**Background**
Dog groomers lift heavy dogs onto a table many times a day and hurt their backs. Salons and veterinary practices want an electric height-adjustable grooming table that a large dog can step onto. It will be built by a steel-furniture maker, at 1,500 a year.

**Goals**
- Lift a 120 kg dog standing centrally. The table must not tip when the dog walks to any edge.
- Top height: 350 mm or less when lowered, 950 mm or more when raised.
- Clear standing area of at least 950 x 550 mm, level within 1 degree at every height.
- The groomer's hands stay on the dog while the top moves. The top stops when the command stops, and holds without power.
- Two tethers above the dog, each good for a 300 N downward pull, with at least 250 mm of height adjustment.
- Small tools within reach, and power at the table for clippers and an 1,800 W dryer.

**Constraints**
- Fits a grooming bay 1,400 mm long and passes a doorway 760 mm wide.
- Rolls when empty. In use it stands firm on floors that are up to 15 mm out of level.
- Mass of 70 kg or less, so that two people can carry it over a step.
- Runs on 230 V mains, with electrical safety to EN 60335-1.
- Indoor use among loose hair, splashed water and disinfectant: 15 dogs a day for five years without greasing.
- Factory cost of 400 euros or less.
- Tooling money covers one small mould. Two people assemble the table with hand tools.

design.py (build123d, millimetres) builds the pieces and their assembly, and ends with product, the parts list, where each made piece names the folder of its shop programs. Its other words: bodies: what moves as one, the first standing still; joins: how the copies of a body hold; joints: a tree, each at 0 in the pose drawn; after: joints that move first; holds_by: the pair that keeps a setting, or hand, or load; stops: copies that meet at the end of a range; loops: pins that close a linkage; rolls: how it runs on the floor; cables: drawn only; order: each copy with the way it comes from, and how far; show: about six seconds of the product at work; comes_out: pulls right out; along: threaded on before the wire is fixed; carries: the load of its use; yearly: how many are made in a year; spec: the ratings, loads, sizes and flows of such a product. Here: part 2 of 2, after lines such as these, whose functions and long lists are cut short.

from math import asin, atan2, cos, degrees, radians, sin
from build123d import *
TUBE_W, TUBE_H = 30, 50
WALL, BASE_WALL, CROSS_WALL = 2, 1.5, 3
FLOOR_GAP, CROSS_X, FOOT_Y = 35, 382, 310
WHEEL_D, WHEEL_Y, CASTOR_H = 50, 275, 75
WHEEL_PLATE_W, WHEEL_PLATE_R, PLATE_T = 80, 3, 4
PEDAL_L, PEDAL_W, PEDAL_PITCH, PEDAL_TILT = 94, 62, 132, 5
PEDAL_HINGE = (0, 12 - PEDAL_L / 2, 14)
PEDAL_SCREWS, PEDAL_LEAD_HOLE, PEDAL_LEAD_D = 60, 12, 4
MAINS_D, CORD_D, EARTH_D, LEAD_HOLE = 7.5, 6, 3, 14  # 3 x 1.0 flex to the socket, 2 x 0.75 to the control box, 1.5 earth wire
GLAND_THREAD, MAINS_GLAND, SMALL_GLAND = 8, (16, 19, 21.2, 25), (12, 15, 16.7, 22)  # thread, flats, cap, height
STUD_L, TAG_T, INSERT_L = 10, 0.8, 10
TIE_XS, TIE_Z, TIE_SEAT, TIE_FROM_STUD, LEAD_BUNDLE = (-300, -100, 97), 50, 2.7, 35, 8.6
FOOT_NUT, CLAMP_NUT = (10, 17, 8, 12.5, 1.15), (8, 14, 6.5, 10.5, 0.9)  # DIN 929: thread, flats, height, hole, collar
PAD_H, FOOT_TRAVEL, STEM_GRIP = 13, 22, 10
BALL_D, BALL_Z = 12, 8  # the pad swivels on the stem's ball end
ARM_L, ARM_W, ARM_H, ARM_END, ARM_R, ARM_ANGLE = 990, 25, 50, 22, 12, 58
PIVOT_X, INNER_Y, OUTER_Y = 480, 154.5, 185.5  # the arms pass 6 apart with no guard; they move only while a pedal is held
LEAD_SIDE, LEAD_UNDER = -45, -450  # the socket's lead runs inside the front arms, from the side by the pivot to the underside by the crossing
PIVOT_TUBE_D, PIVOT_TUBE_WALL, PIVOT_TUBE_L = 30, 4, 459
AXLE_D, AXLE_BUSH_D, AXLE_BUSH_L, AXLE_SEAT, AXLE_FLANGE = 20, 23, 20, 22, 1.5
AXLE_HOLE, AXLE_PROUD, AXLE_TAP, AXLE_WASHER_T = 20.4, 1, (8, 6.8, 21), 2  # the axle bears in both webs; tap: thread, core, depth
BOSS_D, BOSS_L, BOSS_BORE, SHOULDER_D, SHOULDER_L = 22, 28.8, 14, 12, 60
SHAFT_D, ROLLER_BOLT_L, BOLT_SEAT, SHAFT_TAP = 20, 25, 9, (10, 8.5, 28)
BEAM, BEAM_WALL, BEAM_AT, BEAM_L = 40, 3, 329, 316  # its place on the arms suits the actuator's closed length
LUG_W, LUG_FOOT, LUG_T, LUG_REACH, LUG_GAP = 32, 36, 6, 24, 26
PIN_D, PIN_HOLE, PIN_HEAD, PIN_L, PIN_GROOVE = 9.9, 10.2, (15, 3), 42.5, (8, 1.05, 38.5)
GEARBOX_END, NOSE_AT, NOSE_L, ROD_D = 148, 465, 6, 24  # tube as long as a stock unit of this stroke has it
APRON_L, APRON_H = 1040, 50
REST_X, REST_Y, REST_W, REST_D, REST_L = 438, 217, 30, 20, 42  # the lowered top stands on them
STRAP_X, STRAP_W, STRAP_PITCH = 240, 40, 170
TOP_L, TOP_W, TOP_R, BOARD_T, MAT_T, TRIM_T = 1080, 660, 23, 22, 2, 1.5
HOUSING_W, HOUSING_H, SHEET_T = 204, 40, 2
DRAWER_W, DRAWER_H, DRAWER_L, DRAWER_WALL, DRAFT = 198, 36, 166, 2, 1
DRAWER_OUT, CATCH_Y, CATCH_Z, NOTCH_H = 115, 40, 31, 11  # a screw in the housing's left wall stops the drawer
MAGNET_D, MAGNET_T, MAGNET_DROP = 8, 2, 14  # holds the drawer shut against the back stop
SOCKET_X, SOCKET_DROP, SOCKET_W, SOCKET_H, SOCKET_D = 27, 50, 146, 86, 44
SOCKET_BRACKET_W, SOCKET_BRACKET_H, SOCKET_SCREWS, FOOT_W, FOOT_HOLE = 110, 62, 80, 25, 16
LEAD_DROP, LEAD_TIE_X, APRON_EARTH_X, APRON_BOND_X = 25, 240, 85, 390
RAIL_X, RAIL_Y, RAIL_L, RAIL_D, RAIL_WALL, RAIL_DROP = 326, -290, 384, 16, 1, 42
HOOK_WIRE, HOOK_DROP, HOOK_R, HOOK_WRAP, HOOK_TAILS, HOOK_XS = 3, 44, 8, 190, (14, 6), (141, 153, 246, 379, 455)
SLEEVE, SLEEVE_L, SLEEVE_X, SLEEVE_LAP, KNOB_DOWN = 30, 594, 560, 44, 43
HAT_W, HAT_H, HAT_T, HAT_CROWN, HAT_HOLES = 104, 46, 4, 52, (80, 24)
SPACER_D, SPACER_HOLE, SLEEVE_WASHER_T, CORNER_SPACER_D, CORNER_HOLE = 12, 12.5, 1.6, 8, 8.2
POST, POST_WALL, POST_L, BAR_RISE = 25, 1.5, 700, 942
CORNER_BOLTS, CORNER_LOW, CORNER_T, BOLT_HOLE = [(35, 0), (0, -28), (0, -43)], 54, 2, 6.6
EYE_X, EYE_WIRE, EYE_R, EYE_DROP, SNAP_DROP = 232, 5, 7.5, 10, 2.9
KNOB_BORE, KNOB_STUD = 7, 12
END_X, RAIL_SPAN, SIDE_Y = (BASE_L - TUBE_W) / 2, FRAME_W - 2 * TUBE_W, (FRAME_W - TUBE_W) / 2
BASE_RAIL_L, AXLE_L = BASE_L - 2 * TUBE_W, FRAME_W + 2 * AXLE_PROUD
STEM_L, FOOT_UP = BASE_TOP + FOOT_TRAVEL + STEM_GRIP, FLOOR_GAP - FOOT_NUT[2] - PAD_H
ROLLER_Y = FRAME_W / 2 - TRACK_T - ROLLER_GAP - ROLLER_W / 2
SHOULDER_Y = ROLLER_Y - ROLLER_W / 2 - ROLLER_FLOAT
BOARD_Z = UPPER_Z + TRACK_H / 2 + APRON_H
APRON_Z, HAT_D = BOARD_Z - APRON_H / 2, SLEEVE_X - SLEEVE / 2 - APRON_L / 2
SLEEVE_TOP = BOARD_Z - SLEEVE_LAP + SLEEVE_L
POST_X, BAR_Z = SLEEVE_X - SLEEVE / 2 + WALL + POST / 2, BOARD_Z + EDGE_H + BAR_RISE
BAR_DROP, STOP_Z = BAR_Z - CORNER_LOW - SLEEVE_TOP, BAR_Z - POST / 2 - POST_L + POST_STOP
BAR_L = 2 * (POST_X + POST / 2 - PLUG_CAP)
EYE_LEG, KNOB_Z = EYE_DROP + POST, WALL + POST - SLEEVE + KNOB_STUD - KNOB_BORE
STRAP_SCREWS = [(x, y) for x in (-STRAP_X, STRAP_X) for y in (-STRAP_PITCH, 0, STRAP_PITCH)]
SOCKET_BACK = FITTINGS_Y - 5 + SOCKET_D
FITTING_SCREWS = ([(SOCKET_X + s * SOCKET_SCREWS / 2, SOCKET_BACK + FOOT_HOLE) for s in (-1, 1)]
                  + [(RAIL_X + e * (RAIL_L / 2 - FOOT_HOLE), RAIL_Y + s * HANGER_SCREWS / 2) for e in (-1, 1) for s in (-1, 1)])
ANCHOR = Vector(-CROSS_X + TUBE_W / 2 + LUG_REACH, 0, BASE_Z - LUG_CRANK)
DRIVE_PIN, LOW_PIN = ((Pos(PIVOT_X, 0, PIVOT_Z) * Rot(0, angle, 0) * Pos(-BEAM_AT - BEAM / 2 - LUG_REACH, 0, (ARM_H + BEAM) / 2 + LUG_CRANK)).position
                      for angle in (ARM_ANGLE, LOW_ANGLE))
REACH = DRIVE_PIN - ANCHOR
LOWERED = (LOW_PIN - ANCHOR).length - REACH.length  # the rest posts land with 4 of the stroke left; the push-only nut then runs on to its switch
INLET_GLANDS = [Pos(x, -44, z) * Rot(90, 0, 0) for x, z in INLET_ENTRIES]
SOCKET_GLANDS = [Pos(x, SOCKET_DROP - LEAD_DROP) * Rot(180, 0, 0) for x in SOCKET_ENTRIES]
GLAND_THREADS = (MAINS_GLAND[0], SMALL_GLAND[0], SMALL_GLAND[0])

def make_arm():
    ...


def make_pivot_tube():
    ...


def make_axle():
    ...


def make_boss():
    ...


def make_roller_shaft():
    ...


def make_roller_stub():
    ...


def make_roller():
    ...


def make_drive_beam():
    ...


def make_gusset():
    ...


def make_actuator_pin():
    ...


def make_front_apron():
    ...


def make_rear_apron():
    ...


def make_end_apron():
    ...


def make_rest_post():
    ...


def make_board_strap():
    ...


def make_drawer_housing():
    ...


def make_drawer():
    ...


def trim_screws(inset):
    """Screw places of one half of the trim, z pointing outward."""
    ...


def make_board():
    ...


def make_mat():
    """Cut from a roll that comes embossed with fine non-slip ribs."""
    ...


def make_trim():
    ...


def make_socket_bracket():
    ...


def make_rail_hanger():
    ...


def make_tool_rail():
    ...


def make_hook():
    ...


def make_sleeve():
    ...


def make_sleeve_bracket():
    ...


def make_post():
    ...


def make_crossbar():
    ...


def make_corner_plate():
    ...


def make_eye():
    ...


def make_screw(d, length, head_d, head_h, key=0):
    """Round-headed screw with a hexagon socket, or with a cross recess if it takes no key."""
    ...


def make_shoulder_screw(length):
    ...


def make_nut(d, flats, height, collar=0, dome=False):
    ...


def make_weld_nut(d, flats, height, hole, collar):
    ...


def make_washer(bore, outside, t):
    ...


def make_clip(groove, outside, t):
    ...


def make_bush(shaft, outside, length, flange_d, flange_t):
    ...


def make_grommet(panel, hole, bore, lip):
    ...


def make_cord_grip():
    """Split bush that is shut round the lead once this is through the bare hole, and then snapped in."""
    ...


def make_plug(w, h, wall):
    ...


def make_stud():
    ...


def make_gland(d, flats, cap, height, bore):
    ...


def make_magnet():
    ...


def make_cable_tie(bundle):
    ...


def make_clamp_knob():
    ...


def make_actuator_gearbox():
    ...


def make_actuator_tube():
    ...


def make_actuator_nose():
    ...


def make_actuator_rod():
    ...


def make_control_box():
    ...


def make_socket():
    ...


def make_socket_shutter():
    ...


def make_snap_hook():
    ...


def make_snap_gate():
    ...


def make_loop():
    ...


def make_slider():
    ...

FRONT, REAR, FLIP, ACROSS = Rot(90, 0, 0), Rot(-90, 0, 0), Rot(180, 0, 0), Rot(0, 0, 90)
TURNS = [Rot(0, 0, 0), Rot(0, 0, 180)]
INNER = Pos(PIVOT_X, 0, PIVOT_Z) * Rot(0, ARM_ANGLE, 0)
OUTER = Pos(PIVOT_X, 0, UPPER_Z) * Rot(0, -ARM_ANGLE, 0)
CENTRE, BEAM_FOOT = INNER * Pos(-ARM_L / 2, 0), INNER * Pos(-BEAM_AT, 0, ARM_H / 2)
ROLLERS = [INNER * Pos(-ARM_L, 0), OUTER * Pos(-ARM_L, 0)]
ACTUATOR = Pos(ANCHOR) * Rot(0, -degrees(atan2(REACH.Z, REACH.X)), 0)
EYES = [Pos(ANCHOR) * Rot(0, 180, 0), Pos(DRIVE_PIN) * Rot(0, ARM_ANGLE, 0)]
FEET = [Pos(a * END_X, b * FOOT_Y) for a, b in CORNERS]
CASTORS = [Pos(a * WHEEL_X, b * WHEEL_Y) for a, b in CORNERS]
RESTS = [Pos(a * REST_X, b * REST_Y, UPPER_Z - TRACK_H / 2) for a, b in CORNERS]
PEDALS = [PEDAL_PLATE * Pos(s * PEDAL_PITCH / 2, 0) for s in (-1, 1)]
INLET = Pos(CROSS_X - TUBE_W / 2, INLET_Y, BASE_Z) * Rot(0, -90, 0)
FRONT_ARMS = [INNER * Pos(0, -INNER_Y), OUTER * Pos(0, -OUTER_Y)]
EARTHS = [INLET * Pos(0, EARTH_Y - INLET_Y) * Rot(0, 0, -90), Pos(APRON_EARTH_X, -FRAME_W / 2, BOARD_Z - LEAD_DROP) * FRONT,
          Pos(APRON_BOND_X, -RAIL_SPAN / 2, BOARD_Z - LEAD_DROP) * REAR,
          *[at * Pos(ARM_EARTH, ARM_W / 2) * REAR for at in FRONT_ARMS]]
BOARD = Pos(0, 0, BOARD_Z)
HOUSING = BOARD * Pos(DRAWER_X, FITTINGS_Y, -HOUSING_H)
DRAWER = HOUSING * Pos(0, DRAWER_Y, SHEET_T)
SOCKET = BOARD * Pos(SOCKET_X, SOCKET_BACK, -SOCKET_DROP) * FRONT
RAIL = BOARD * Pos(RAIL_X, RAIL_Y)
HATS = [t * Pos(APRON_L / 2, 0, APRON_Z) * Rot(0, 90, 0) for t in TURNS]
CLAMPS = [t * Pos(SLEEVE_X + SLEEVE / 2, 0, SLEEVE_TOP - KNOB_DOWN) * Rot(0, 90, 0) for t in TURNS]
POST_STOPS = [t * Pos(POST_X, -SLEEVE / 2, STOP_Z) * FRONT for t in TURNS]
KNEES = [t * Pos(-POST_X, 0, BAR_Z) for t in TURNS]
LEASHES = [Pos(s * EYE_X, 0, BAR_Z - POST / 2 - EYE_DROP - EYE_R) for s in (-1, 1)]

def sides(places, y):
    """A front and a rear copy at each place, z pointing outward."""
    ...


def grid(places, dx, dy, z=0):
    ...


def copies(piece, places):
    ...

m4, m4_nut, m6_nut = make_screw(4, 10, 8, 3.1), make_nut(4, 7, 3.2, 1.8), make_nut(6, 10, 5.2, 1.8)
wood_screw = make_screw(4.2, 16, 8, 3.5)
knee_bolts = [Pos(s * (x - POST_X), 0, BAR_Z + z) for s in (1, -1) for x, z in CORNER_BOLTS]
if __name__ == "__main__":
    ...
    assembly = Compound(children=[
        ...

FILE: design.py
        *copies(make_gland(*MAINS_GLAND, MAINS_D), [INLET * INLET_GLANDS[0], SOCKET * SOCKET_GLANDS[0]]),  # Cable gland
        *copies(make_gland(*SMALL_GLAND, CORD_D), [INLET * at for at in INLET_GLANDS[1:]] + [SOCKET * SOCKET_GLANDS[1]]),  # Small gland
        *copies(make_stud(), EARTHS),  # Earth stud
        *copies(make_washer(4.3, 8, TAG_T), EARTHS),  # Earth tag

        *copies(make_washer(4.3, 8, 0.5), [at * Pos(0, 0, TAG_T) for at in EARTHS]),  # Earth washer
        *copies(m4_nut, [at * Pos(0, 0, TAG_T + 0.5) for at in EARTHS]),  # Earth nut
        *copies(make_cable_tie(EARTH_D), [at * Pos(TIE_FROM_STUD, 0) * FLIP for at in EARTHS[:1] + EARTHS[2:]]),  # Earth tie
        *copies(make_arm(), [at * Pos(0, s * y) * FRONT for at, y in ((INNER, INNER_Y), (OUTER, OUTER_Y)) for s in (-1, 1)]),  # Arm
        *copies(make_pivot_tube(), [INNER * FRONT, OUTER * FRONT]),  # Pivot tube
        *copies(make_axle(), [INNER * FRONT, OUTER * FRONT]),  # Axle
        *copies(make_bush(AXLE_D, AXLE_BUSH_D, AXLE_BUSH_L, 30, AXLE_FLANGE), sides([INNER, OUTER], PIVOT_TUBE_L / 2)),  # Axle bush
        *copies(make_washer(8.4, 24, AXLE_WASHER_T), sides([INNER, OUTER], AXLE_L / 2)),  # Axle washer
        *copies(make_screw(8, 20, 14, 4.4, 5), sides([INNER, OUTER], AXLE_L / 2 + AXLE_WASHER_T)),  # Axle screw
        *copies(make_boss(), sides([CENTRE], INNER_Y) + sides([CENTRE], -OUTER_Y)[::-1]),  # Boss
        *copies(make_bush(SHOULDER_D, BOSS_BORE, 23, 20, 1), sides([CENTRE], INNER_Y + BOSS_L / 2) + sides([CENTRE], BOSS_L / 2 - OUTER_Y)[::-1]),  # Centre bush
        *copies(make_shoulder_screw(SHOULDER_L), sides([CENTRE], (INNER_Y + OUTER_Y + SHOULDER_L) / 2)),  # Centre bolt
        *copies(make_washer(10.5, 20, 2), sides([CENTRE], (SHOULDER_L - INNER_Y - OUTER_Y) / 2)[::-1]),  # Centre washer
        *copies(make_nut(10, 16, 8.4, 3), sides([CENTRE], (SHOULDER_L - INNER_Y - OUTER_Y) / 2 + 2)[::-1]),  # Centre nut
        ROLLERS[0] * FRONT * make_roller_shaft(),  # Roller shaft-1
        *copies(make_roller_stub(), sides(ROLLERS[1:], SHOULDER_Y)),  # Roller stub
        *copies(make_roller(), sides(ROLLERS, ROLLER_Y)),  # Roller
        *copies(make_shoulder_screw(ROLLER_BOLT_L), sides(ROLLERS, SHOULDER_Y - BOLT_SEAT + ROLLER_BOLT_L)),  # Roller bolt
        BEAM_FOOT * Pos(0, 0, BEAM / 2) * ACROSS * make_drive_beam(),  # Drive beam-1
        *copies(make_gusset(), [BEAM_FOOT * t * Pos(0, -BEAM_L / 2) * FRONT for t in TURNS]),  # Gusset
        ACTUATOR * make_actuator_gearbox(),  # Actuator gearbox-1
        ACTUATOR * make_actuator_tube(),  # Actuator tube-1
        ACTUATOR * make_actuator_nose(),  # Actuator nose-1
        ACTUATOR * make_actuator_rod(),  # Actuator rod-1
        ACTUATOR * make_control_box(),  # Control box-1
        *copies(make_actuator_pin(), [at * Pos(0, -LUG_GAP / 2 - LUG_T) * REAR for at in EYES]),  # Actuator pin
        *copies(make_clip(8, 16, 1), [Pos(at.position) * Pos(0, PIN_GROOVE[2] - LUG_GAP / 2 - LUG_T) * REAR for at in EYES]),  # Pin clip
        Pos(0, -SIDE_Y, APRON_Z) * make_front_apron(),  # Front apron-1
        TURNS[1] * Pos(0, -SIDE_Y, APRON_Z) * make_rear_apron(),  # Rear apron-1
        *copies(make_end_apron(), [t * Pos((APRON_L - TUBE_W) / 2, 0, APRON_Z) * ACROSS for t in TURNS]),  # End apron
        *copies(make_rest_post(), [at * Pos(0, 0, -REST_L / 2) * Rot(0, 90, 0) for at in RESTS]),  # Rest post
        *copies(make_plug(REST_W, REST_D, WALL), [at * Pos(0, 0, -REST_L) * FLIP for at in RESTS]),  # Rest plug
        *copies(make_board_strap(), [BOARD * Pos(s * STRAP_X, 0, -PLATE_T / 2) * ACROSS for s in (-1, 1)]),  # Board strap
        HOUSING * make_drawer_housing(),  # Drawer housing-1
        DRAWER * make_drawer(),  # Drawer-1
        DRAWER * Pos(0, DRAWER_L / 2, DRAWER_H) * Rot(-DRAFT, 0, 0) * Pos(0, 0, -MAGNET_DROP) * REAR * make_magnet(),  # Drawer magnet-1
        HOUSING * Pos(-HOUSING_W / 2, CATCH_Y, CATCH_Z) * Rot(0, -90, 0) * m4,  # Drawer screw-1
        *copies(make_grommet(WALL, LEAD_HOLE, MAINS_D + 1.5, 1.5), sides([BOARD * Pos(SOCKET_X, -SIDE_Y, -LEAD_DROP)], TUBE_W / 2)),  # Apron grommet
        *copies(make_cord_grip(), [at * hole for at in FRONT_ARMS for hole in (Pos(LEAD_SIDE, ARM_W / 2) * REAR, Pos(LEAD_UNDER, 0, -ARM_H / 2) * FLIP)]),  # Arm grommet
        BOARD * make_board(),  # Board-1
        BOARD * Pos(0, 0, BOARD_T) * make_mat(),  # Mat-1
        *copies(make_trim(), [BOARD * t for t in TURNS]),  # Trim
        *copies(wood_screw, [BOARD * t * at for t in TURNS for at in trim_screws(0)]),  # Trim screw
        *copies(wood_screw, [BOARD * Pos(x, y, -PLATE_T) * FLIP for x, y in STRAP_SCREWS]),  # Board screw
        *copies(wood_screw, [BOARD * Pos(x, y, -SHEET_T) * FLIP for x, y in FITTING_SCREWS]),  # Fitting screw
        BOARD * Pos(SOCKET_X, SOCKET_BACK) * make_socket_bracket(),  # Socket bracket-1
        SOCKET * make_socket(),  # Socket-1
        SOCKET * make_socket_shutter(),  # Socket shutter-1
        *copies(m4, [SOCKET * Pos(s * SOCKET_SCREWS / 2, 0, -SHEET_T) * FLIP for s in (-1, 1)]),  # Socket screw
        *copies(make_rail_hanger(), [RAIL * t * Pos(RAIL_L / 2, 0) * ACROSS for t in TURNS[::-1]]),  # Rail hanger
        RAIL * Pos(0, 0, -RAIL_DROP) * Rot(0, 90, 0) * make_tool_rail(),  # Tool rail-1
        *copies(make_hook(), [BOARD * Pos(x, RAIL_Y, -RAIL_DROP - 0.5) for x in HOOK_XS]),  # Hook
        *copies(make_sleeve_bracket(), HATS),  # Sleeve bracket

        *copies(make_screw(6, 45, 10.5, 3.3, 4), grid(HATS, *HAT_HOLES[::-1], HAT_T)),  # Sleeve bolt
        *copies(make_washer(6.4, SPACER_D, TUBE_W - WALL), grid(HATS, *HAT_HOLES[::-1], -TUBE_W)),  # Sleeve spacer
        *copies(make_washer(6.4, 18, SLEEVE_WASHER_T), [at * FLIP for at in grid(HATS, *HAT_HOLES[::-1], -TUBE_W)]),  # Sleeve washer
        *copies(m6_nut, [at * FLIP for at in grid(HATS, *HAT_HOLES[::-1], -TUBE_W - SLEEVE_WASHER_T)]),  # Sleeve nut
        *copies(make_sleeve(), [t * Pos(SLEEVE_X, 0, SLEEVE_TOP - SLEEVE_L / 2) * Rot(0, -90, 0) for t in TURNS]),  # Sleeve
        *copies(make_weld_nut(*CLAMP_NUT), CLAMPS),  # Clamp nut
        *copies(make_clamp_knob(), [at * Pos(0, 0, KNOB_Z) for at in CLAMPS]),  # Clamp knob
        *copies(m4, POST_STOPS),  # Post screw
        *copies(make_post(), [t * Pos(POST_X, 0, BAR_Z - (POST + POST_L) / 2) * Rot(0, -90, 0) for t in TURNS]),  # Post
        Pos(0, 0, BAR_Z) * make_crossbar(),  # Crossbar-1
        *copies(make_plug(POST, POST, POST_WALL), [t * Pos(BAR_L / 2, 0, BAR_Z) * Rot(0, 90, 0) for t in TURNS]),  # Bar plug
        *copies(make_corner_plate(), [at * Pos(0, y) * FRONT for at in KNEES for y in (-POST / 2, POST / 2 + CORNER_T)]),  # Corner plate
        *copies(make_washer(6.2, CORNER_SPACER_D, POST), sides(knee_bolts, -POST / 2)[::2]),  # Corner spacer
        *copies(make_screw(6, 35, 10.5, 3.3, 4), sides(knee_bolts, POST / 2 + CORNER_T)[::2]),  # Corner bolt
        *copies(make_nut(6, 10, 4.8, 7.2, dome=True), sides(knee_bolts, POST / 2 + CORNER_T)[1::2]),  # Corner nut
        *copies(make_eye(), [at * Pos(0, 0, EYE_R) for at in LEASHES]),  # Eye
        *copies(make_snap_hook(), LEASHES),  # Snap hook
        *copies(make_snap_gate(), LEASHES),  # Snap gate
        *copies(make_loop(), LEASHES),  # Loop
        *copies(make_slider(), LEASHES),  # Slider
    ])


def n(name, *numbers):
    """Names of copies."""
    return [f"{name}-{i}" for i in numbers]


def upto(name, last):
    return n(name, *range(1, last + 1))


def made(material, finish, *names):
    return {name: {"folder": name.lower().replace(" ", "_"), "material": material, "finish": finish} for name in names}

def bought(what, finish, material, *names, **more):
    return {name: {"bought": what, "finish": finish, "material": material, **more} for name in names}


def thread(male, d, pitch, start, end, at=Pos()):
    return {"male": male, "d": d, "pitch": pitch, "from": list((at * Pos(0, 0, start)).position), "to": list((at * Pos(0, 0, end)).position)}


def gland_threads(places):
    return [thread(False, d, 1.5, 0, -GLAND_THREAD - 2, at) for at, d in zip(places, GLAND_THREADS)]


def welds(ones, others):
    return [[a, b, "weld"] for a in ones for b in others]


def paired(ones, others, how):
    return [[a, b, how] for a, b in zip(ones, others)]


def put(names, way=None, travel=40, **more):
    return {"put": names, **({"from": list(way), "travel": travel} if way else {}), **more}


def both(front, rear, travel=40, inward=1):
    return [put(front, (0, -inward, 0), travel), put(rear, (0, inward, 0), travel)]


def hinge(name, on, at, axis=(0, 1, 0), **more):
    return {"name": name, "type": "hinge", "on": on, "moves": name, "at": list(at), "axis": list(axis), **more}


def earth(way, *numbers):
    """Steps that fit tag, toothed washer and nut on earth studs."""
    return [put(n(name, *numbers), way, 20) for name in ("Earth tag", "Earth washer", "Earth nut")]


def axle(i):
    """Steps that push a main axle through tracks and bushes and secure both its ends."""
    return [put(n("Axle", i), (0, -1, 0), AXLE_L + 10), *[step for name in ("Axle washer", "Axle screw") for step in both(n(name, 2 * i - 1), n(name, 2 * i))]]


def cable(d, finish, *runs):
    """Runs are (body, place, points in that place's frame); the cable heads from each point's neighbour to the next."""
    points = [(body, (at * Pos(p)).position) for body, at, ps in runs for p in ps]
    ahead = [points[min(i + 1, len(points) - 1)][1] - points[max(i - 1, 0)][1] for i in range(len(points))]
    return {"d": d, "finish": finish, "through": [[body, list(p), list(way.normalized())] for (body, p), way in zip(points, ahead)]}


STEEL, STAINLESS, WHITE, BLACK, ZINC = "mild steel S235", "stainless steel 304", "#f1efe9 paint", "black plastic", "zinc steel"
DRIVE = "linear actuator 24 V 5 A 8000 N, push only, stroke 320, 495 closed, self-locking worm and limit switches"
CASTOR, FOOT_SWITCH, LEASH = "fixed castor 50 mm, 60 kg", "foot switch 24 V, momentary, spring return, M4 inserts", "grooming loop with snap hook and slider"
JACK = "swivel levelling foot 56 with ball-ended stem M10 x 103"
INLET_UNIT, SOCKET_UNIT = "mains inlet box, IEC C14 with 10 A fuse, switch and terminals", "switched twin universal socket with USB, 250 V 10 A, in surface box 146 x 86 with M4 inserts"
TOP, BOTTOM, LEFT, RIGHT, NEAR, FAR = (0, 0, 1), (0, 0, -1), (-1, 0, 0), (1, 0, 0), (0, -1, 0), (0, 1, 0)
NORMAL = (sin(radians(ARM_ANGLE)), 0, cos(radians(ARM_ANGLE)))
ALONG = (-NORMAL[2], 0, NORMAL[0])
HERE = Pos()
IN_ARM = [*[(LEAD_SIDE, y, 0) for y in (36, 17, 7)], (LEAD_SIDE - 18, -4, 0), (LEAD_UNDER + 30, 0, 0), *[(LEAD_UNDER, 0, z) for z in (-12, -23, -34)]]
IN_GLAND = [(0, 0, z) for z in (-GLAND_THREAD, 14, 28)]
FROM_TAG = [(4, 0, TAG_T / 2), *[(TIE_FROM_STUD + x, 0, TIE_SEAT + EARTH_D / 2) for x in (-15, 0)], (TIE_FROM_STUD + 12, 0, 9)]
ACTUATOR_PARTS = ["Actuator gearbox-1", "Actuator tube-1", "Actuator nose-1"]
EARTH_PARTS = ("Earth stud", "Earth tag", "Earth washer", "Earth nut")
FOUR, TWO = (1, 2, 3, 4), (1, 2)

product = {
    "name": "Electric scissor-lift grooming table",
    "yearly": 1500,
    "pieces": {
        **made(STEEL, WHITE, "End tube", "Base rail", "Track", "Wheel plate", "Pedal plate", "Lug", "Boss",
               "Roller shaft", "Roller stub", "Gusset", "Front apron", "Rear apron", "End apron", "Rest post", "Board strap",
               "Drawer housing", "Socket bracket", "Sleeve", "Sleeve bracket"),
        **made("structural steel S355", WHITE, "Cross tube", "Arm", "Pivot tube", "Drive beam"),
        **made(STAINLESS, "polished stainless steel", "Post", "Crossbar", "Corner plate", "Eye", "Tool rail", "Rail hanger", "Hook"),
        **made("steel C45", ZINC, "Axle"),
        **made("alloy steel 42CrMo4", ZINC, "Actuator pin"),  # from quenched and tempered bar
        **made("acetal (POM)", "white plastic", "Roller"),
        **made("PC", "clear", "Drawer"),
        **made("poplar plywood", "plywood", "Board"),  # with water-resistant glue, sealed with varnish
        **made("rubber", "#9572ab rubber", "Mat"),
        **made("aluminium 6063-T6", "aluminium", "Trim"),
        **bought(DRIVE, BLACK, "PA6-GF30", "Actuator gearbox", grams=1600),
        **bought(DRIVE, "aluminium", "aluminium 6063-T6", "Actuator tube", grams=400),
        **bought(DRIVE, "dark grey plastic", "PA6-GF30", "Actuator nose", grams=10),
        **bought(DRIVE, "stainless steel", STAINLESS, "Actuator rod", grams=600),
        **bought("actuator control box 230 V to 24 V 150 W, reversing relays, clip for the motor", BLACK, "ABS V0", "Control box", grams=500),
        **bought(INLET_UNIT, "light grey plastic", "ABS V0", "Inlet box", grams=110, threads=gland_threads(INLET_GLANDS)),
        **bought(INLET_UNIT, BLACK, "PA6 V0", "Inlet", grams=30),
        **bought(SOCKET_UNIT, "white plastic", "PC V0", "Socket", grams=260, threads=[
            *gland_threads(SOCKET_GLANDS), *[thread(False, 4, 0.7, 0, INSERT_L, Pos(s * SOCKET_SCREWS / 2, 0)) for s in (-1, 1)]]),
        **bought(SOCKET_UNIT, BLACK, "PC V0", "Socket shutter", grams=10),
        **bought(FOOT_SWITCH, BLACK, "ABS", "Pedal base", grams=70, threads=[thread(False, 4, 0.7, 0, INSERT_L, Pos(0, s * PEDAL_SCREWS / 2)) for s in (-1, 1)]),
        **bought(FOOT_SWITCH, BLACK, "ABS", "Pedal", grams=40),
        **bought(CASTOR, "black paint", STEEL, "Castor fork"),
        **bought(CASTOR, BLACK, "PA6", "Castor wheel"),
        **bought(LEASH, "chrome", STAINLESS, "Snap hook", "Slider"),
        **bought(LEASH, "chrome", "stainless spring steel 301", "Snap gate", flexible=True),
        **bought(LEASH, "black fabric", "fabric", "Loop", grams=12),
        **bought("weld nut DIN 929 M10", WHITE, STEEL, "Foot nut", threads=[thread(False, 10, 1.5, -FOOT_NUT[4], FOOT_NUT[2])]),
        **bought("weld nut DIN 929 M8", WHITE, STEEL, "Clamp nut", threads=[thread(False, 8, 1.25, -CLAMP_NUT[4], CLAMP_NUT[2])]),
        **bought("weld stud M4 x 10", "copper", STEEL, "Inlet stud", "Earth stud", threads=[thread(True, 4, 0.7, 0, STUD_L)]),
        **bought("star knob 45 with M10 steel insert", BLACK, "PA6-GF30", "Foot knob", grams=30, threads=[thread(False, 10, 1.5, 0, STEM_GRIP)]),
        **bought(JACK, ZINC, "bolt steel 23MnB4", "Foot stem", threads=[thread(True, 10, 1.5, BALL_Z + BALL_D / 2, STEM_L)]),
        **bought(JACK, BLACK, "PA6-GF30", "Foot pad", grams=25),
        **bought("spacer sleeve 12 x 6.4 x 28", ZINC, STEEL, "Sleeve spacer"),
        **bought("spacer sleeve 8 x 6.2 x 25", "stainless steel", STAINLESS, "Corner spacer"),
        **bought("large washer 6.4 x 18 x 1.6", ZINC, STEEL, "Sleeve washer"),
        **bought("large washer 8.4 x 24 x 2", ZINC, STEEL, "Axle washer"),
        **bought("toothed lock washer 4.3 x 8 x 0.5", ZINC, "spring steel", "Earth washer"),
        **bought("cable tie on a self-adhesive mount 19 x 19", "white plastic", "PA6", "Cable tie", "Earth tie"),
        **bought("star knob 54 with M8 x 12 steel stud", BLACK, "PA6-GF30", "Clamp knob", grams=40, threads=[thread(True, 8, 1.25, KNOB_BORE, KNOB_BORE - KNOB_STUD)]),
        **bought("shoulder screw ISO 7379 12 x 60, M10", ZINC, "alloy steel 42CrMo4", "Centre bolt", threads=[thread(True, 10, 1.5, -SHOULDER_L, -SHOULDER_L - 16)]),
        **bought("shoulder screw ISO 7379 12 x 25, M10", ZINC, "alloy steel 42CrMo4", "Roller bolt", threads=[thread(True, 10, 1.5, -ROLLER_BOLT_L, -ROLLER_BOLT_L - 16)]),
        **bought("flanged plain bush 20.3 x 23 x 21.5", "dark grey plastic", "acetal (POM)", "Axle bush"),
        **bought("flanged plain bush 12.3 x 14 x 24", "dark grey plastic", "acetal (POM)", "Centre bush"),
        **bought("ribbed tube plug 30 x 50", BLACK, "HDPE", "Base plug"),
        **bought("ribbed tube plug 30 x 20", BLACK, "HDPE", "Rest plug"),
        **bought("ribbed tube plug 25 x 25", "grey plastic", "HDPE", "Bar plug"),
        **bought("rubber grommet, hole 12, panel 3", "black rubber", "rubber EPDM", "Pedal grommet"),
        **bought("rubber grommet, hole 14, panel 2", "black rubber", "rubber EPDM", "Apron grommet"),
        **bought("snap-in strain relief bush for 7.5 flex, hole 14, panel 2", BLACK, "PA6", "Arm grommet"),
        **bought("ring terminal M4, earth", "brass", "brass C260", "Earth tag"),
        "Cable gland": {"bought": "GLAND M16", "finish": "light grey plastic"},
        "Small gland": {"bought": "GLAND M12", "finish": "light grey plastic"},
        "Drawer magnet": {"bought": "MAGNET 8x2", "finish": "nickel"},
        **{name: {"bought": what, "finish": ZINC} for what, names in {
            "ISO7380 M8x20": ["Axle screw"], "ISO7089 M10": ["Centre washer"], "ISO7040 M10": ["Centre nut"],
            "ISO7380 M6x16": ["Castor screw"], "ISO7380 M6x45": ["Sleeve bolt"], "ISO7040 M6": ["Castor nut", "Sleeve nut"],
            "ISO7380 M6x35": ["Corner bolt"], "DIN1587 M6": ["Corner nut"], "DIN6799 8": ["Pin clip"],
            "ISO7045 M4x10": ["Pedal screw", "Socket screw", "Drawer screw", "Post screw"], "ISO10511 M4": ["Inlet nut", "Earth nut"],
            "TAPPING 4.2x16": ["Trim screw", "Board screw", "Fitting screw"]}.items() for name in names},
    },
    "bodies": {
        "base": ["End tube-1"],
        "inner arms": [*n("Arm", 1, 2), *n("Boss", 1, 2), *n("Centre bush", 1, 2), *n("Axle bush", 1, 2), *n("Lug", 3, 4), *n("Gusset", 1, 2),
                       *n("Arm grommet", 1, 2), *n("Roller bolt", 1, 2), *n("Centre bolt", 1, 2), *n("Centre washer", 1, 2), *n("Centre nut", 1, 2),
                       "Pivot tube-1", "Roller shaft-1", "Drive beam-1", "Actuator pin-2", "Pin clip-2", "Earth tie-3", *[f"{name}-4" for name in EARTH_PARTS]],
        "outer arms": [*n("Arm", 3, 4), *n("Boss", 3, 4), *n("Centre bush", 3, 4), *n("Axle bush", 3, 4), *n("Roller stub", 1, 2), *n("Roller bolt", 3, 4),
                       *n("Arm grommet", 3, 4), "Pivot tube-2", "Earth tie-4", *[f"{name}-5" for name in EARTH_PARTS]],
        "top": [*n("Track", 3, 4), *n("Axle screw", 3, 4), *n("Axle washer", 3, 4), "Axle-2", "Cable gland-2", "Small gland-3", "Cable tie-4", "Earth tie-2",
                *[c for name in EARTH_PARTS for c in n(name, 2, 3)],
                *[c for name, count in {
                    "Front apron": 1, "Rear apron": 1, "End apron": 2, "Rest post": 4, "Rest plug": 4, "Board strap": 2, "Drawer housing": 1, "Drawer screw": 1,
                    "Apron grommet": 2, "Board": 1, "Mat": 1, "Trim": 2, "Trim screw": 12, "Board screw": 6, "Fitting screw": 6,
                    "Socket bracket": 1, "Socket": 1, "Socket shutter": 1, "Socket screw": 2, "Rail hanger": 2, "Tool rail": 1,
                    "Sleeve bracket": 2, "Sleeve bolt": 8, "Sleeve spacer": 8, "Sleeve washer": 8, "Sleeve nut": 8,
                    "Sleeve": 2, "Clamp nut": 2, "Post screw": 2}.items() for c in upto(name, count)]],
        "bar": ["Crossbar-1", *upto("Corner plate", 4), *upto("Corner spacer", 6), *upto("Corner bolt", 6), *upto("Corner nut", 6),
                *[c for name in ("Post", "Bar plug", "Eye", "Snap hook", "Snap gate", "Loop", "Slider") for c in upto(name, 2)]],
        "actuator": [*ACTUATOR_PARTS, "Control box-1"],
        "rod": ["Actuator rod-1"],
        "drawer": ["Drawer-1", "Drawer magnet-1"],
        **{f"roller {i}": n("Roller", i) for i in FOUR},
        **{f"wheel {i}": n("Castor wheel", i) for i in FOUR},
        **{f"foot {i}": n("Foot stem", i) + n("Foot knob", i) for i in FOUR},
        **{f"pad {i}": n("Foot pad", i) for i in FOUR},
        **{f"pedal {i}": n("Pedal", i) for i in TWO},
        **{f"knob {i}": n("Clamp knob", i) for i in TWO},
        **{f"hook {i}": n("Hook", i) for i in range(1, 6)},
    },
    "joins": [  # MIG on the steel frames, TIG on stainless, studs by stud gun
        *welds(n("Base rail", 1, 2), n("End tube", 1, 2) + n("Cross tube", 1, 2)),
        *paired(n("Track", *FOUR), n("Base rail", 1, 2) + ["Front apron-1", "Rear apron-1"], "weld"),
        *[j for name, numbers in (("End tube", (1, 1, 2, 2)), ("Base rail", (1, 2, 1, 2)))
          for j in paired(upto("Wheel plate", 4), n(name, *numbers), "weld")],
        *welds(["Pedal plate-1"], ["Base rail-1"]),
        *paired(upto("Foot nut", 4), n("End tube", 1, 1, 2, 2), "weld"),
        *paired(upto("Lug", 4), n("Cross tube", 1, 1) + n("Drive beam", 1, 1), "weld"),
        *paired(upto("Arm", 4), n("Pivot tube", 1, 1, 2, 2), "weld"),
        *paired(upto("Arm", 4), upto("Boss", 4), "weld"),
        *paired(upto("Arm", 4), n("Roller shaft", 1, 1) + n("Roller stub", 1, 2), "weld"),
        *paired(upto("Arm", 2), upto("Gusset", 2), "weld"),
        *welds(["Drive beam-1"], upto("Arm", 2) + upto("Gusset", 2)),
        *welds(["Front apron-1", "Rear apron-1"], upto("End apron", 2) + upto("Board strap", 2)),
        ["Drawer housing-1", "Front apron-1", "weld"],
        *paired(upto("Rest post", 4), n("Track", 3, 4, 3, 4), "weld"),
        *paired(n("Sleeve", 1, 2, 1, 2), upto("Sleeve bracket", 2) + upto("Clamp nut", 2), "weld"),
        *paired(upto("Inlet stud", 2) + upto("Earth stud", 5), n("Cross tube", 2, 2, 2) + n("Front apron", 1, 1) + n("Arm", 1, 3), "weld"),
        *welds(["Tool rail-1"], upto("Rail hanger", 2)),
        *welds(["Crossbar-1"], upto("Eye", 2)),
        *paired(upto("Base plug", 4), n("End tube", 1, 1, 2, 2), "press"),
        *paired(upto("Rest plug", 4), upto("Rest post", 4), "press"),
        *paired(upto("Bar plug", 2), n("Crossbar", 1, 1), "press"),
        *paired(upto("Axle bush", 4), n("Pivot tube", 1, 1, 2, 2), "press"),
        *paired(upto("Centre bush", 4), upto("Boss", 4), "press"),
        *paired(upto("Pedal grommet", 2) + upto("Apron grommet", 2) + upto("Arm grommet", 4),
                n("Pedal plate", 1, 1) + n("Front apron", 1, 1) + n("Arm", 1, 1, 3, 3), "snap"),
        *paired(upto("Snap hook", 2), upto("Eye", 2), "linked"),
        ["Control box-1", "Actuator gearbox-1", "clamp"],
        ["Mat-1", "Board-1", "glue"],
        *paired(upto("Trim", 2), n("Mat", 1, 1), "glue"),  # a bead of polyurethane sealant under the lip keeps water from the board
        ["Drawer magnet-1", "Drawer-1", "glue"],
        *paired(upto("Cable tie", 4) + upto("Earth tie", 4), n("Base rail", 1, 1, 1) + ["Front apron-1", "Cross tube-2", "Front apron-1", "Arm-1", "Arm-3"], "glue"),
        *paired(upto("Axle screw", 4) + upto("Foot knob", 4) + upto("Corner nut", 6) + upto("Pedal screw", 4) + upto("Roller bolt", 4),  # thread locker
                n("Axle", 1, 1, 2, 2) + upto("Foot stem", 4) + upto("Corner bolt", 6) + n("Pedal base", 1, 1, 2, 2) + n("Roller shaft", 1, 1) + upto("Roller stub", 2), "glue"),
    ],
    "joints": [
        hinge("actuator", "base", ANCHOR),
        {"name": "lift", "type": "slide", "on": "actuator", "moves": "rod", "at": list(ANCHOR + REACH.normalized() * NOSE_AT), "axis": list(REACH.normalized()),
         "range": [LOWERED, 0], "holds_by": ["Actuator rod-1", "Actuator tube-1"]},  # the unit's own worm holds it
        hinge("inner arms", "base", INNER.position),
        hinge("outer arms", "inner arms", CENTRE.position),
        hinge("top", "outer arms", OUTER.position),
        *[hinge(f"roller {i}", "inner arms" if i < 3 else "outer arms", at.position) for i, at in zip(FOUR, sides(ROLLERS, ROLLER_Y))],
        *[hinge(f"wheel {i}", "base", at.position + (0, 0, WHEEL_D / 2)) for i, at in zip(FOUR, CASTORS)],
        *[hinge(f"pedal {i}", "base", at.position + PEDAL_HINGE, LEFT, range=[0, PEDAL_TILT], holds_by="hand")  # a foot holds it down and its own spring returns it
          for i, at in zip(TWO, PEDALS)],
        *[{"name": f"foot {i}", "type": "screw", "on": "base", "moves": f"foot {i}", "at": list(at.position + (0, 0, FLOOR_GAP)), "axis": BOTTOM,
           "pitch": 1.5, "range": [-360 * FOOT_UP / 1.5, 360 * FOOT_TRAVEL / 1.5]} for i, at in zip(FOUR, FEET)],  # screwed up, they let the table roll
        *[hinge(f"pad {i}", f"foot {i}", at.position + (0, 0, BALL_Z), TOP) for i, at in zip(FOUR, FEET)],  # they also tilt on their balls
        *[{"name": f"knob {i}", "type": "screw", "on": "top", "moves": f"knob {i}", "at": list(at.position), "axis": list(at.z_axis.direction),
           "pitch": 1.25, "range": [0, 360 * 8], "comes_out": True} for i, at in zip(TWO, CLAMPS)],
        {"name": "bar", "type": "slide", "on": "top", "moves": "bar", "at": [POST_X, 0, SLEEVE_TOP], "axis": TOP, "range": [-BAR_DROP, 0],
         "after": {"knob 1": 360, "knob 2": 360}, "holds_by": ["Clamp knob-1", "Post-1"]},  # the other knob holds the other post as well
        *[hinge(f"hook {i}", "top", (x, RAIL_Y, BOARD_Z - RAIL_DROP), RIGHT, slack=True) for i, x in enumerate(HOOK_XS, 1)],  # they also slide along the rail
        {"name": "drawer", "type": "slide", "on": "top", "moves": "drawer", "at": list(HOUSING.position), "axis": NEAR, "range": [0, DRAWER_OUT]},
    ],
    "loops": [
        {"between": ["rod", "inner arms"], "at": list(DRIVE_PIN), "axis": FAR},
        *[{"type": "slot", "between": ["top" if i < 3 else "base", f"roller {i}"], "at": list(at.position), "axis": FAR, "along": RIGHT}
          for i, at in zip(FOUR, sides(ROLLERS, ROLLER_Y))],
    ],

    "stops": [
        {"joint": "lift", "at": 0, "between": ["Actuator rod-1", "Actuator nose-1"]},  # a limit switch cuts the motor just before
        {"joint": "lift", "at": LOWERED, "between": ["Rest plug-1", "Track-1"]},
        {"joint": "bar", "at": -BAR_DROP, "between": ["Corner plate-1", "Sleeve-2"]},
        {"joint": "bar", "at": 0, "between": ["Post-1", "Post screw-1"]},
        {"joint": "drawer", "at": 0, "between": ["Drawer magnet-1", "Drawer housing-1"]},
        {"joint": "drawer", "at": DRAWER_OUT, "between": ["Drawer-1", "Drawer screw-1"]},
    ],
    "rolls": {"along": RIGHT, "wheels": [[f"wheel {i}", f"Castor wheel-{i}"] for i in FOUR]},
    "cables": [
        cable(CORD_D, "black rubber", ("base", INLET * INLET_GLANDS[1], IN_GLAND), ("base", HERE, [(305, -55, 48), (240, -60, 45), (115, -40, 75)]),  # mains to the control box
              ("actuator", ACTUATOR, [(310, 30, -30), (245, 30, 36), (195, 40, 30), (166, 60, 48), (151, 60, 50)])),
        cable(5, "black rubber", ("actuator", ACTUATOR, [(151, 84, 54), (168, 76, 50), (200, 20, 34), (255, 10, 50), (260, 5, 26), (205, 0, 24), (164, -5, 28),
                                                          (205, -10, 34), (250, -8, 44), (245, -14, 24), (190, -14, 24), (164, -14, 20), (GEARBOX_END, -14, 20)])),  # 24 V to the motor
        *[cable(PEDAL_LEAD_D, "black rubber", ("actuator", ACTUATOR, [(43, 46 + k, 56), (24, 42 + k, 62)]),  # pedal leads
                ("base", HERE, [(-440, -10 + k, 92), (-472, -70, 70 + k), (-440, -100, 28), (-380, -140 - k, 28),
                                *[(x, TIE_SEAT + (LEAD_BUNDLE - RAIL_SPAN) / 2, TIE_Z + 2 * k / 3 - 2) for x in (-330, *TIE_XS)], (152 + 2 * k, -196, 32), (at.position.X - 25, -215, 28)]),
                ("base", at, [(0, 50, -22), (0, 0, -14), (0, 0, 3)]))
          for k, at in zip((0, 6), PEDALS)],
        cable(MAINS_D, "black rubber", ("base", INLET * INLET_GLANDS[0], IN_GLAND), ("base", HERE, [(362, -62, 96)]),  # mains to the socket, through the arms
              ("inner arms", FRONT_ARMS[0], [(LEAD_SIDE - 5, 70, -22), *IN_ARM, (LEAD_UNDER + 12, -8, -52)]),
              ("outer arms", FRONT_ARMS[1], [(-545, 2, -54), (-495, 0, -58), *IN_ARM[::-1], (LEAD_SIDE - 15, 72, 25)]),
              ("top", BOARD * Pos(0, -RAIL_SPAN / 2, -LEAD_DROP), [(355, 75, -46), *[(LEAD_TIE_X + x, TIE_SEAT + LEAD_BUNDLE / 2, 0) for x in (30, 0, -30)],
                                                                    (SOCKET_X + 45, 60, 0), (SOCKET_X, 28, 0), (SOCKET_X, 0, 0)]),
              ("top", SOCKET * SOCKET_GLANDS[0], IN_GLAND[::-1])),
        cable(EARTH_D, "green rubber", ("base", INLET * INLET_GLANDS[2], IN_GLAND), ("base", EARTHS[0], [(-12, -3, 6), (-4, 0, TAG_T / 2)])),  # earth wires
        cable(EARTH_D, "green rubber", ("top", SOCKET * SOCKET_GLANDS[1], IN_GLAND), ("top", EARTHS[1], [(-14, 0, 4), (-4, 0, TAG_T / 2)])),
        cable(EARTH_D, "green rubber", ("base", EARTHS[0], FROM_TAG), ("base", HERE, [(360, -104, 92), (392, -112, 110)]), ("inner arms", EARTHS[3], FROM_TAG[::-1])),
        cable(EARTH_D, "green rubber", ("top", EARTHS[2], [*FROM_TAG, (58, 31, 42)]), ("outer arms", EARTHS[4], FROM_TAG[::-1])),
    ],
    "order": [
        put(upto("Base rail", 2)), put(upto("Cross tube", 2), TOP, 60), put(["End tube-1"], LEFT), put(["End tube-2"], RIGHT),
        put(upto("Wheel plate", 4), TOP), put(upto("Foot nut", 4), BOTTOM), put(n("Lug", 1, 2), RIGHT), put(["Pedal plate-1"], NEAR, 110), put(n("Track", 1, 2), TOP),
        put(upto("Inlet stud", 2) + ["Earth stud-1"], LEFT),
        put(upto("Base plug", 4)[::2], NEAR), put(upto("Base plug", 4)[1::2], FAR),

        *[put(n("Castor fork", i) + n("Castor wheel", i), BOTTOM, 60) for i in FOUR], put(upto("Castor screw", 16), TOP), put(upto("Castor nut", 16), BOTTOM),
        put(upto("Pedal grommet", 2), BOTTOM), *[put(n("Pedal base", i) + n("Pedal", i), TOP) for i in TWO], put(upto("Pedal screw", 4), BOTTOM), put(upto("Cable tie", 3), FAR),
        *[put(n("Foot stem", i) + n("Foot pad", i), BOTTOM, 110) for i in FOUR],
        put(["Inlet box-1", "Inlet-1"], LEFT), put(upto("Inlet nut", 2), LEFT), put(["Cable gland-1", *upto("Small gland", 2)], NEAR, 20), *earth(LEFT, 1), put(["Earth tie-1"], LEFT),
        {"group": "scissors", "steps": [
            put(["Pivot tube-1", "Roller shaft-1"]), *both(["Arm-1"], ["Arm-2"], 100), *both(["Boss-1"], ["Boss-2"]),
            put(["Drive beam-1"], NORMAL), put(upto("Gusset", 2), NORMAL, 60), put(n("Lug", 3, 4), ALONG), put(["Earth stud-4"], FAR), *both(["Centre bush-1"], ["Centre bush-2"]),
            {"group": "outer", "steps": [
                put(["Pivot tube-2"]), *both(["Arm-3"], ["Arm-4"], 100), *both(["Boss-3", "Roller stub-1"], ["Boss-4", "Roller stub-2"], 60), put(["Earth stud-5"], FAR),
                *both(["Centre bush-3"], ["Centre bush-4"], inward=-1)]},
            put(["@outer"], (NORMAL[2], 0, NORMAL[0]), 600),
            *both(["Centre bolt-1"], ["Centre bolt-2"], 90), *both(["Centre washer-1"], ["Centre washer-2"], inward=-1), *both(["Centre nut-1"], ["Centre nut-2"], inward=-1),
            *both(n("Axle bush", 1, 3) + n("Roller", 1, 3), n("Axle bush", 2, 4) + n("Roller", 2, 4)),
            *both(n("Roller bolt", 1, 3), n("Roller bolt", 2, 4), 50),
            put(n("Arm grommet", 1, 3), FAR), put(["Arm grommet-2"], -Vector(NORMAL)), put(["Arm grommet-4"], (NORMAL[0], 0, -NORMAL[2])),
            *earth(FAR, 4, 5), put(n("Earth tie", 3, 4), FAR)]},
        put(["@scissors"], RIGHT, 620), *axle(1), put(upto("Foot knob", 4), TOP),
        {"group": "drive", "steps": [put(ACTUATOR_PARTS + ["Actuator rod-1"]), put(["Control box-1"], FAR, 100)]},
        put(["@drive"], path=[[0, 0, 120], [-900, 0, 0]]), put(upto("Actuator pin", 2), NEAR, 50), put(upto("Pin clip", 2), TOP, 20),
        {"group": "table", "steps": [
            put(["Front apron-1", "Rear apron-1"]), put(["End apron-1"], RIGHT), put(["End apron-2"], LEFT), put(upto("Board strap", 2), TOP),
            put(["Drawer housing-1"], TOP, 70), put(n("Track", 3, 4), BOTTOM), put(upto("Rest post", 4), BOTTOM), *both(["Earth stud-2"], ["Earth stud-3"]),
            put(upto("Rest plug", 4), BOTTOM), *both(["Apron grommet-1"], ["Apron grommet-2"]), *earth(NEAR, 2), *earth(FAR, 3), put(["Earth tie-2", "Cable tie-4"], FAR),
            {"group": "worktop", "steps": [
                put(["Board-1"]), put(["Mat-1"], TOP), *both(["Trim-1"], ["Trim-2"], 340), *both(upto("Trim screw", 4), n("Trim screw", 7, 8, 9, 10)),
                put(n("Trim screw", 5, 12), LEFT), put(n("Trim screw", 6, 11), RIGHT),
                {"group": "socket", "steps": [put(["Socket-1", "Socket shutter-1"]), put(["Cable gland-2", "Small gland-3"], FAR), put(["Socket bracket-1"], FAR), put(upto("Socket screw", 2), FAR)]},
                {"group": "rail", "steps": [put(["Tool rail-1"]), put(["Rail hanger-2"], RIGHT), put(upto("Hook", 5), LEFT, 360), put(["Rail hanger-1"], LEFT)]},
                put(["@socket"], BOTTOM), put(["@rail"], BOTTOM), put(upto("Fitting screw", 6), BOTTOM, 18)]},
            put(["@worktop"], TOP, 120), put(upto("Board screw", 6), BOTTOM, 220)]},
        put(["@table"], LEFT, 1100), *axle(2),
        {"group": "tray", "steps": [put(["Drawer-1"]), put(["Drawer magnet-1"], FAR)]}, put(["@tray"], NEAR, 200), put(["Drawer screw-1"], LEFT),
        *[step for i, out, back in ((1, RIGHT, LEFT), (2, LEFT, RIGHT)) for step in (
            {"group": f"sleeve {i}", "steps": [put(n("Sleeve", i)), put(n("Sleeve bracket", i), back), put(n("Clamp nut", i), out)]},
            put([f"@sleeve {i}"], out), put(upto("Sleeve bolt", 4 * i)[-4:], out, 60),
            *[put(upto(name, 4 * i)[-4:], path=[[55 * back[0], 0, 0], [0, 0, -200]]) for name in ("Sleeve spacer", "Sleeve washer", "Sleeve nut")])],
        {"group": "overhead", "steps": [
            put(["Crossbar-1"]), put(upto("Eye", 2), BOTTOM), put(["Bar plug-1"], RIGHT), put(["Bar plug-2"], LEFT), put(upto("Post", 2), BOTTOM), put(upto("Corner spacer", 6), NEAR),
            *both(n("Corner plate", 1, 4), n("Corner plate", 2, 3)), put(upto("Corner bolt", 6), NEAR), put(upto("Corner nut", 6), FAR)]},
        put(["@overhead"], TOP, 320), *both(["Post screw-1"], ["Post screw-2"]), put(["Clamp knob-1"], RIGHT), put(["Clamp knob-2"], LEFT),
        *[put(n("Snap hook", i) + n("Snap gate", i) + n("Loop", i) + n("Slider", i), path=[[0, 0, SNAP_DROP], [0, 40, 0]]) for i in TWO],
    ],
    "show": [
        {"move": {"pedal 1": PEDAL_TILT}, "seconds": 0.2}, {"move": {"lift": LOWERED}, "seconds": 2},
        {"move": {"pedal 1": 0, "pedal 2": PEDAL_TILT}, "seconds": 0.3}, {"move": {"lift": 0}, "seconds": 2},
        {"move": {"pedal 2": 0, "drawer": 100, "knob 1": 360, "knob 2": 360}, "seconds": 0.6}, {"move": {"bar": -250}, "seconds": 0.8},
        {"move": {"drawer": 0, "knob 1": 0, "knob 2": 0}, "seconds": 0.6},
    ],
    "carries": [{"on": ["Mat-1"], "newtons": 1180}],
    "spec": {"volts": 230, "watts": 150, "size": [1210, 680, 2020], "grams": 67000,
             # The rated load as a torque on the lowered arms. With 460 N for the table itself, a skirt and tools, the actuator starts at 6600 N, or 7300 N with friction.
             "work": [{"drive": "lift", "by": "motor", "out": "inner arms", "travel": 51, "newtons": 1180 * ARM_L, "rated": 8000}],
             "loads": [{"on": "Eye-1", "newtons": 300, "way": BOTTOM}]},
}
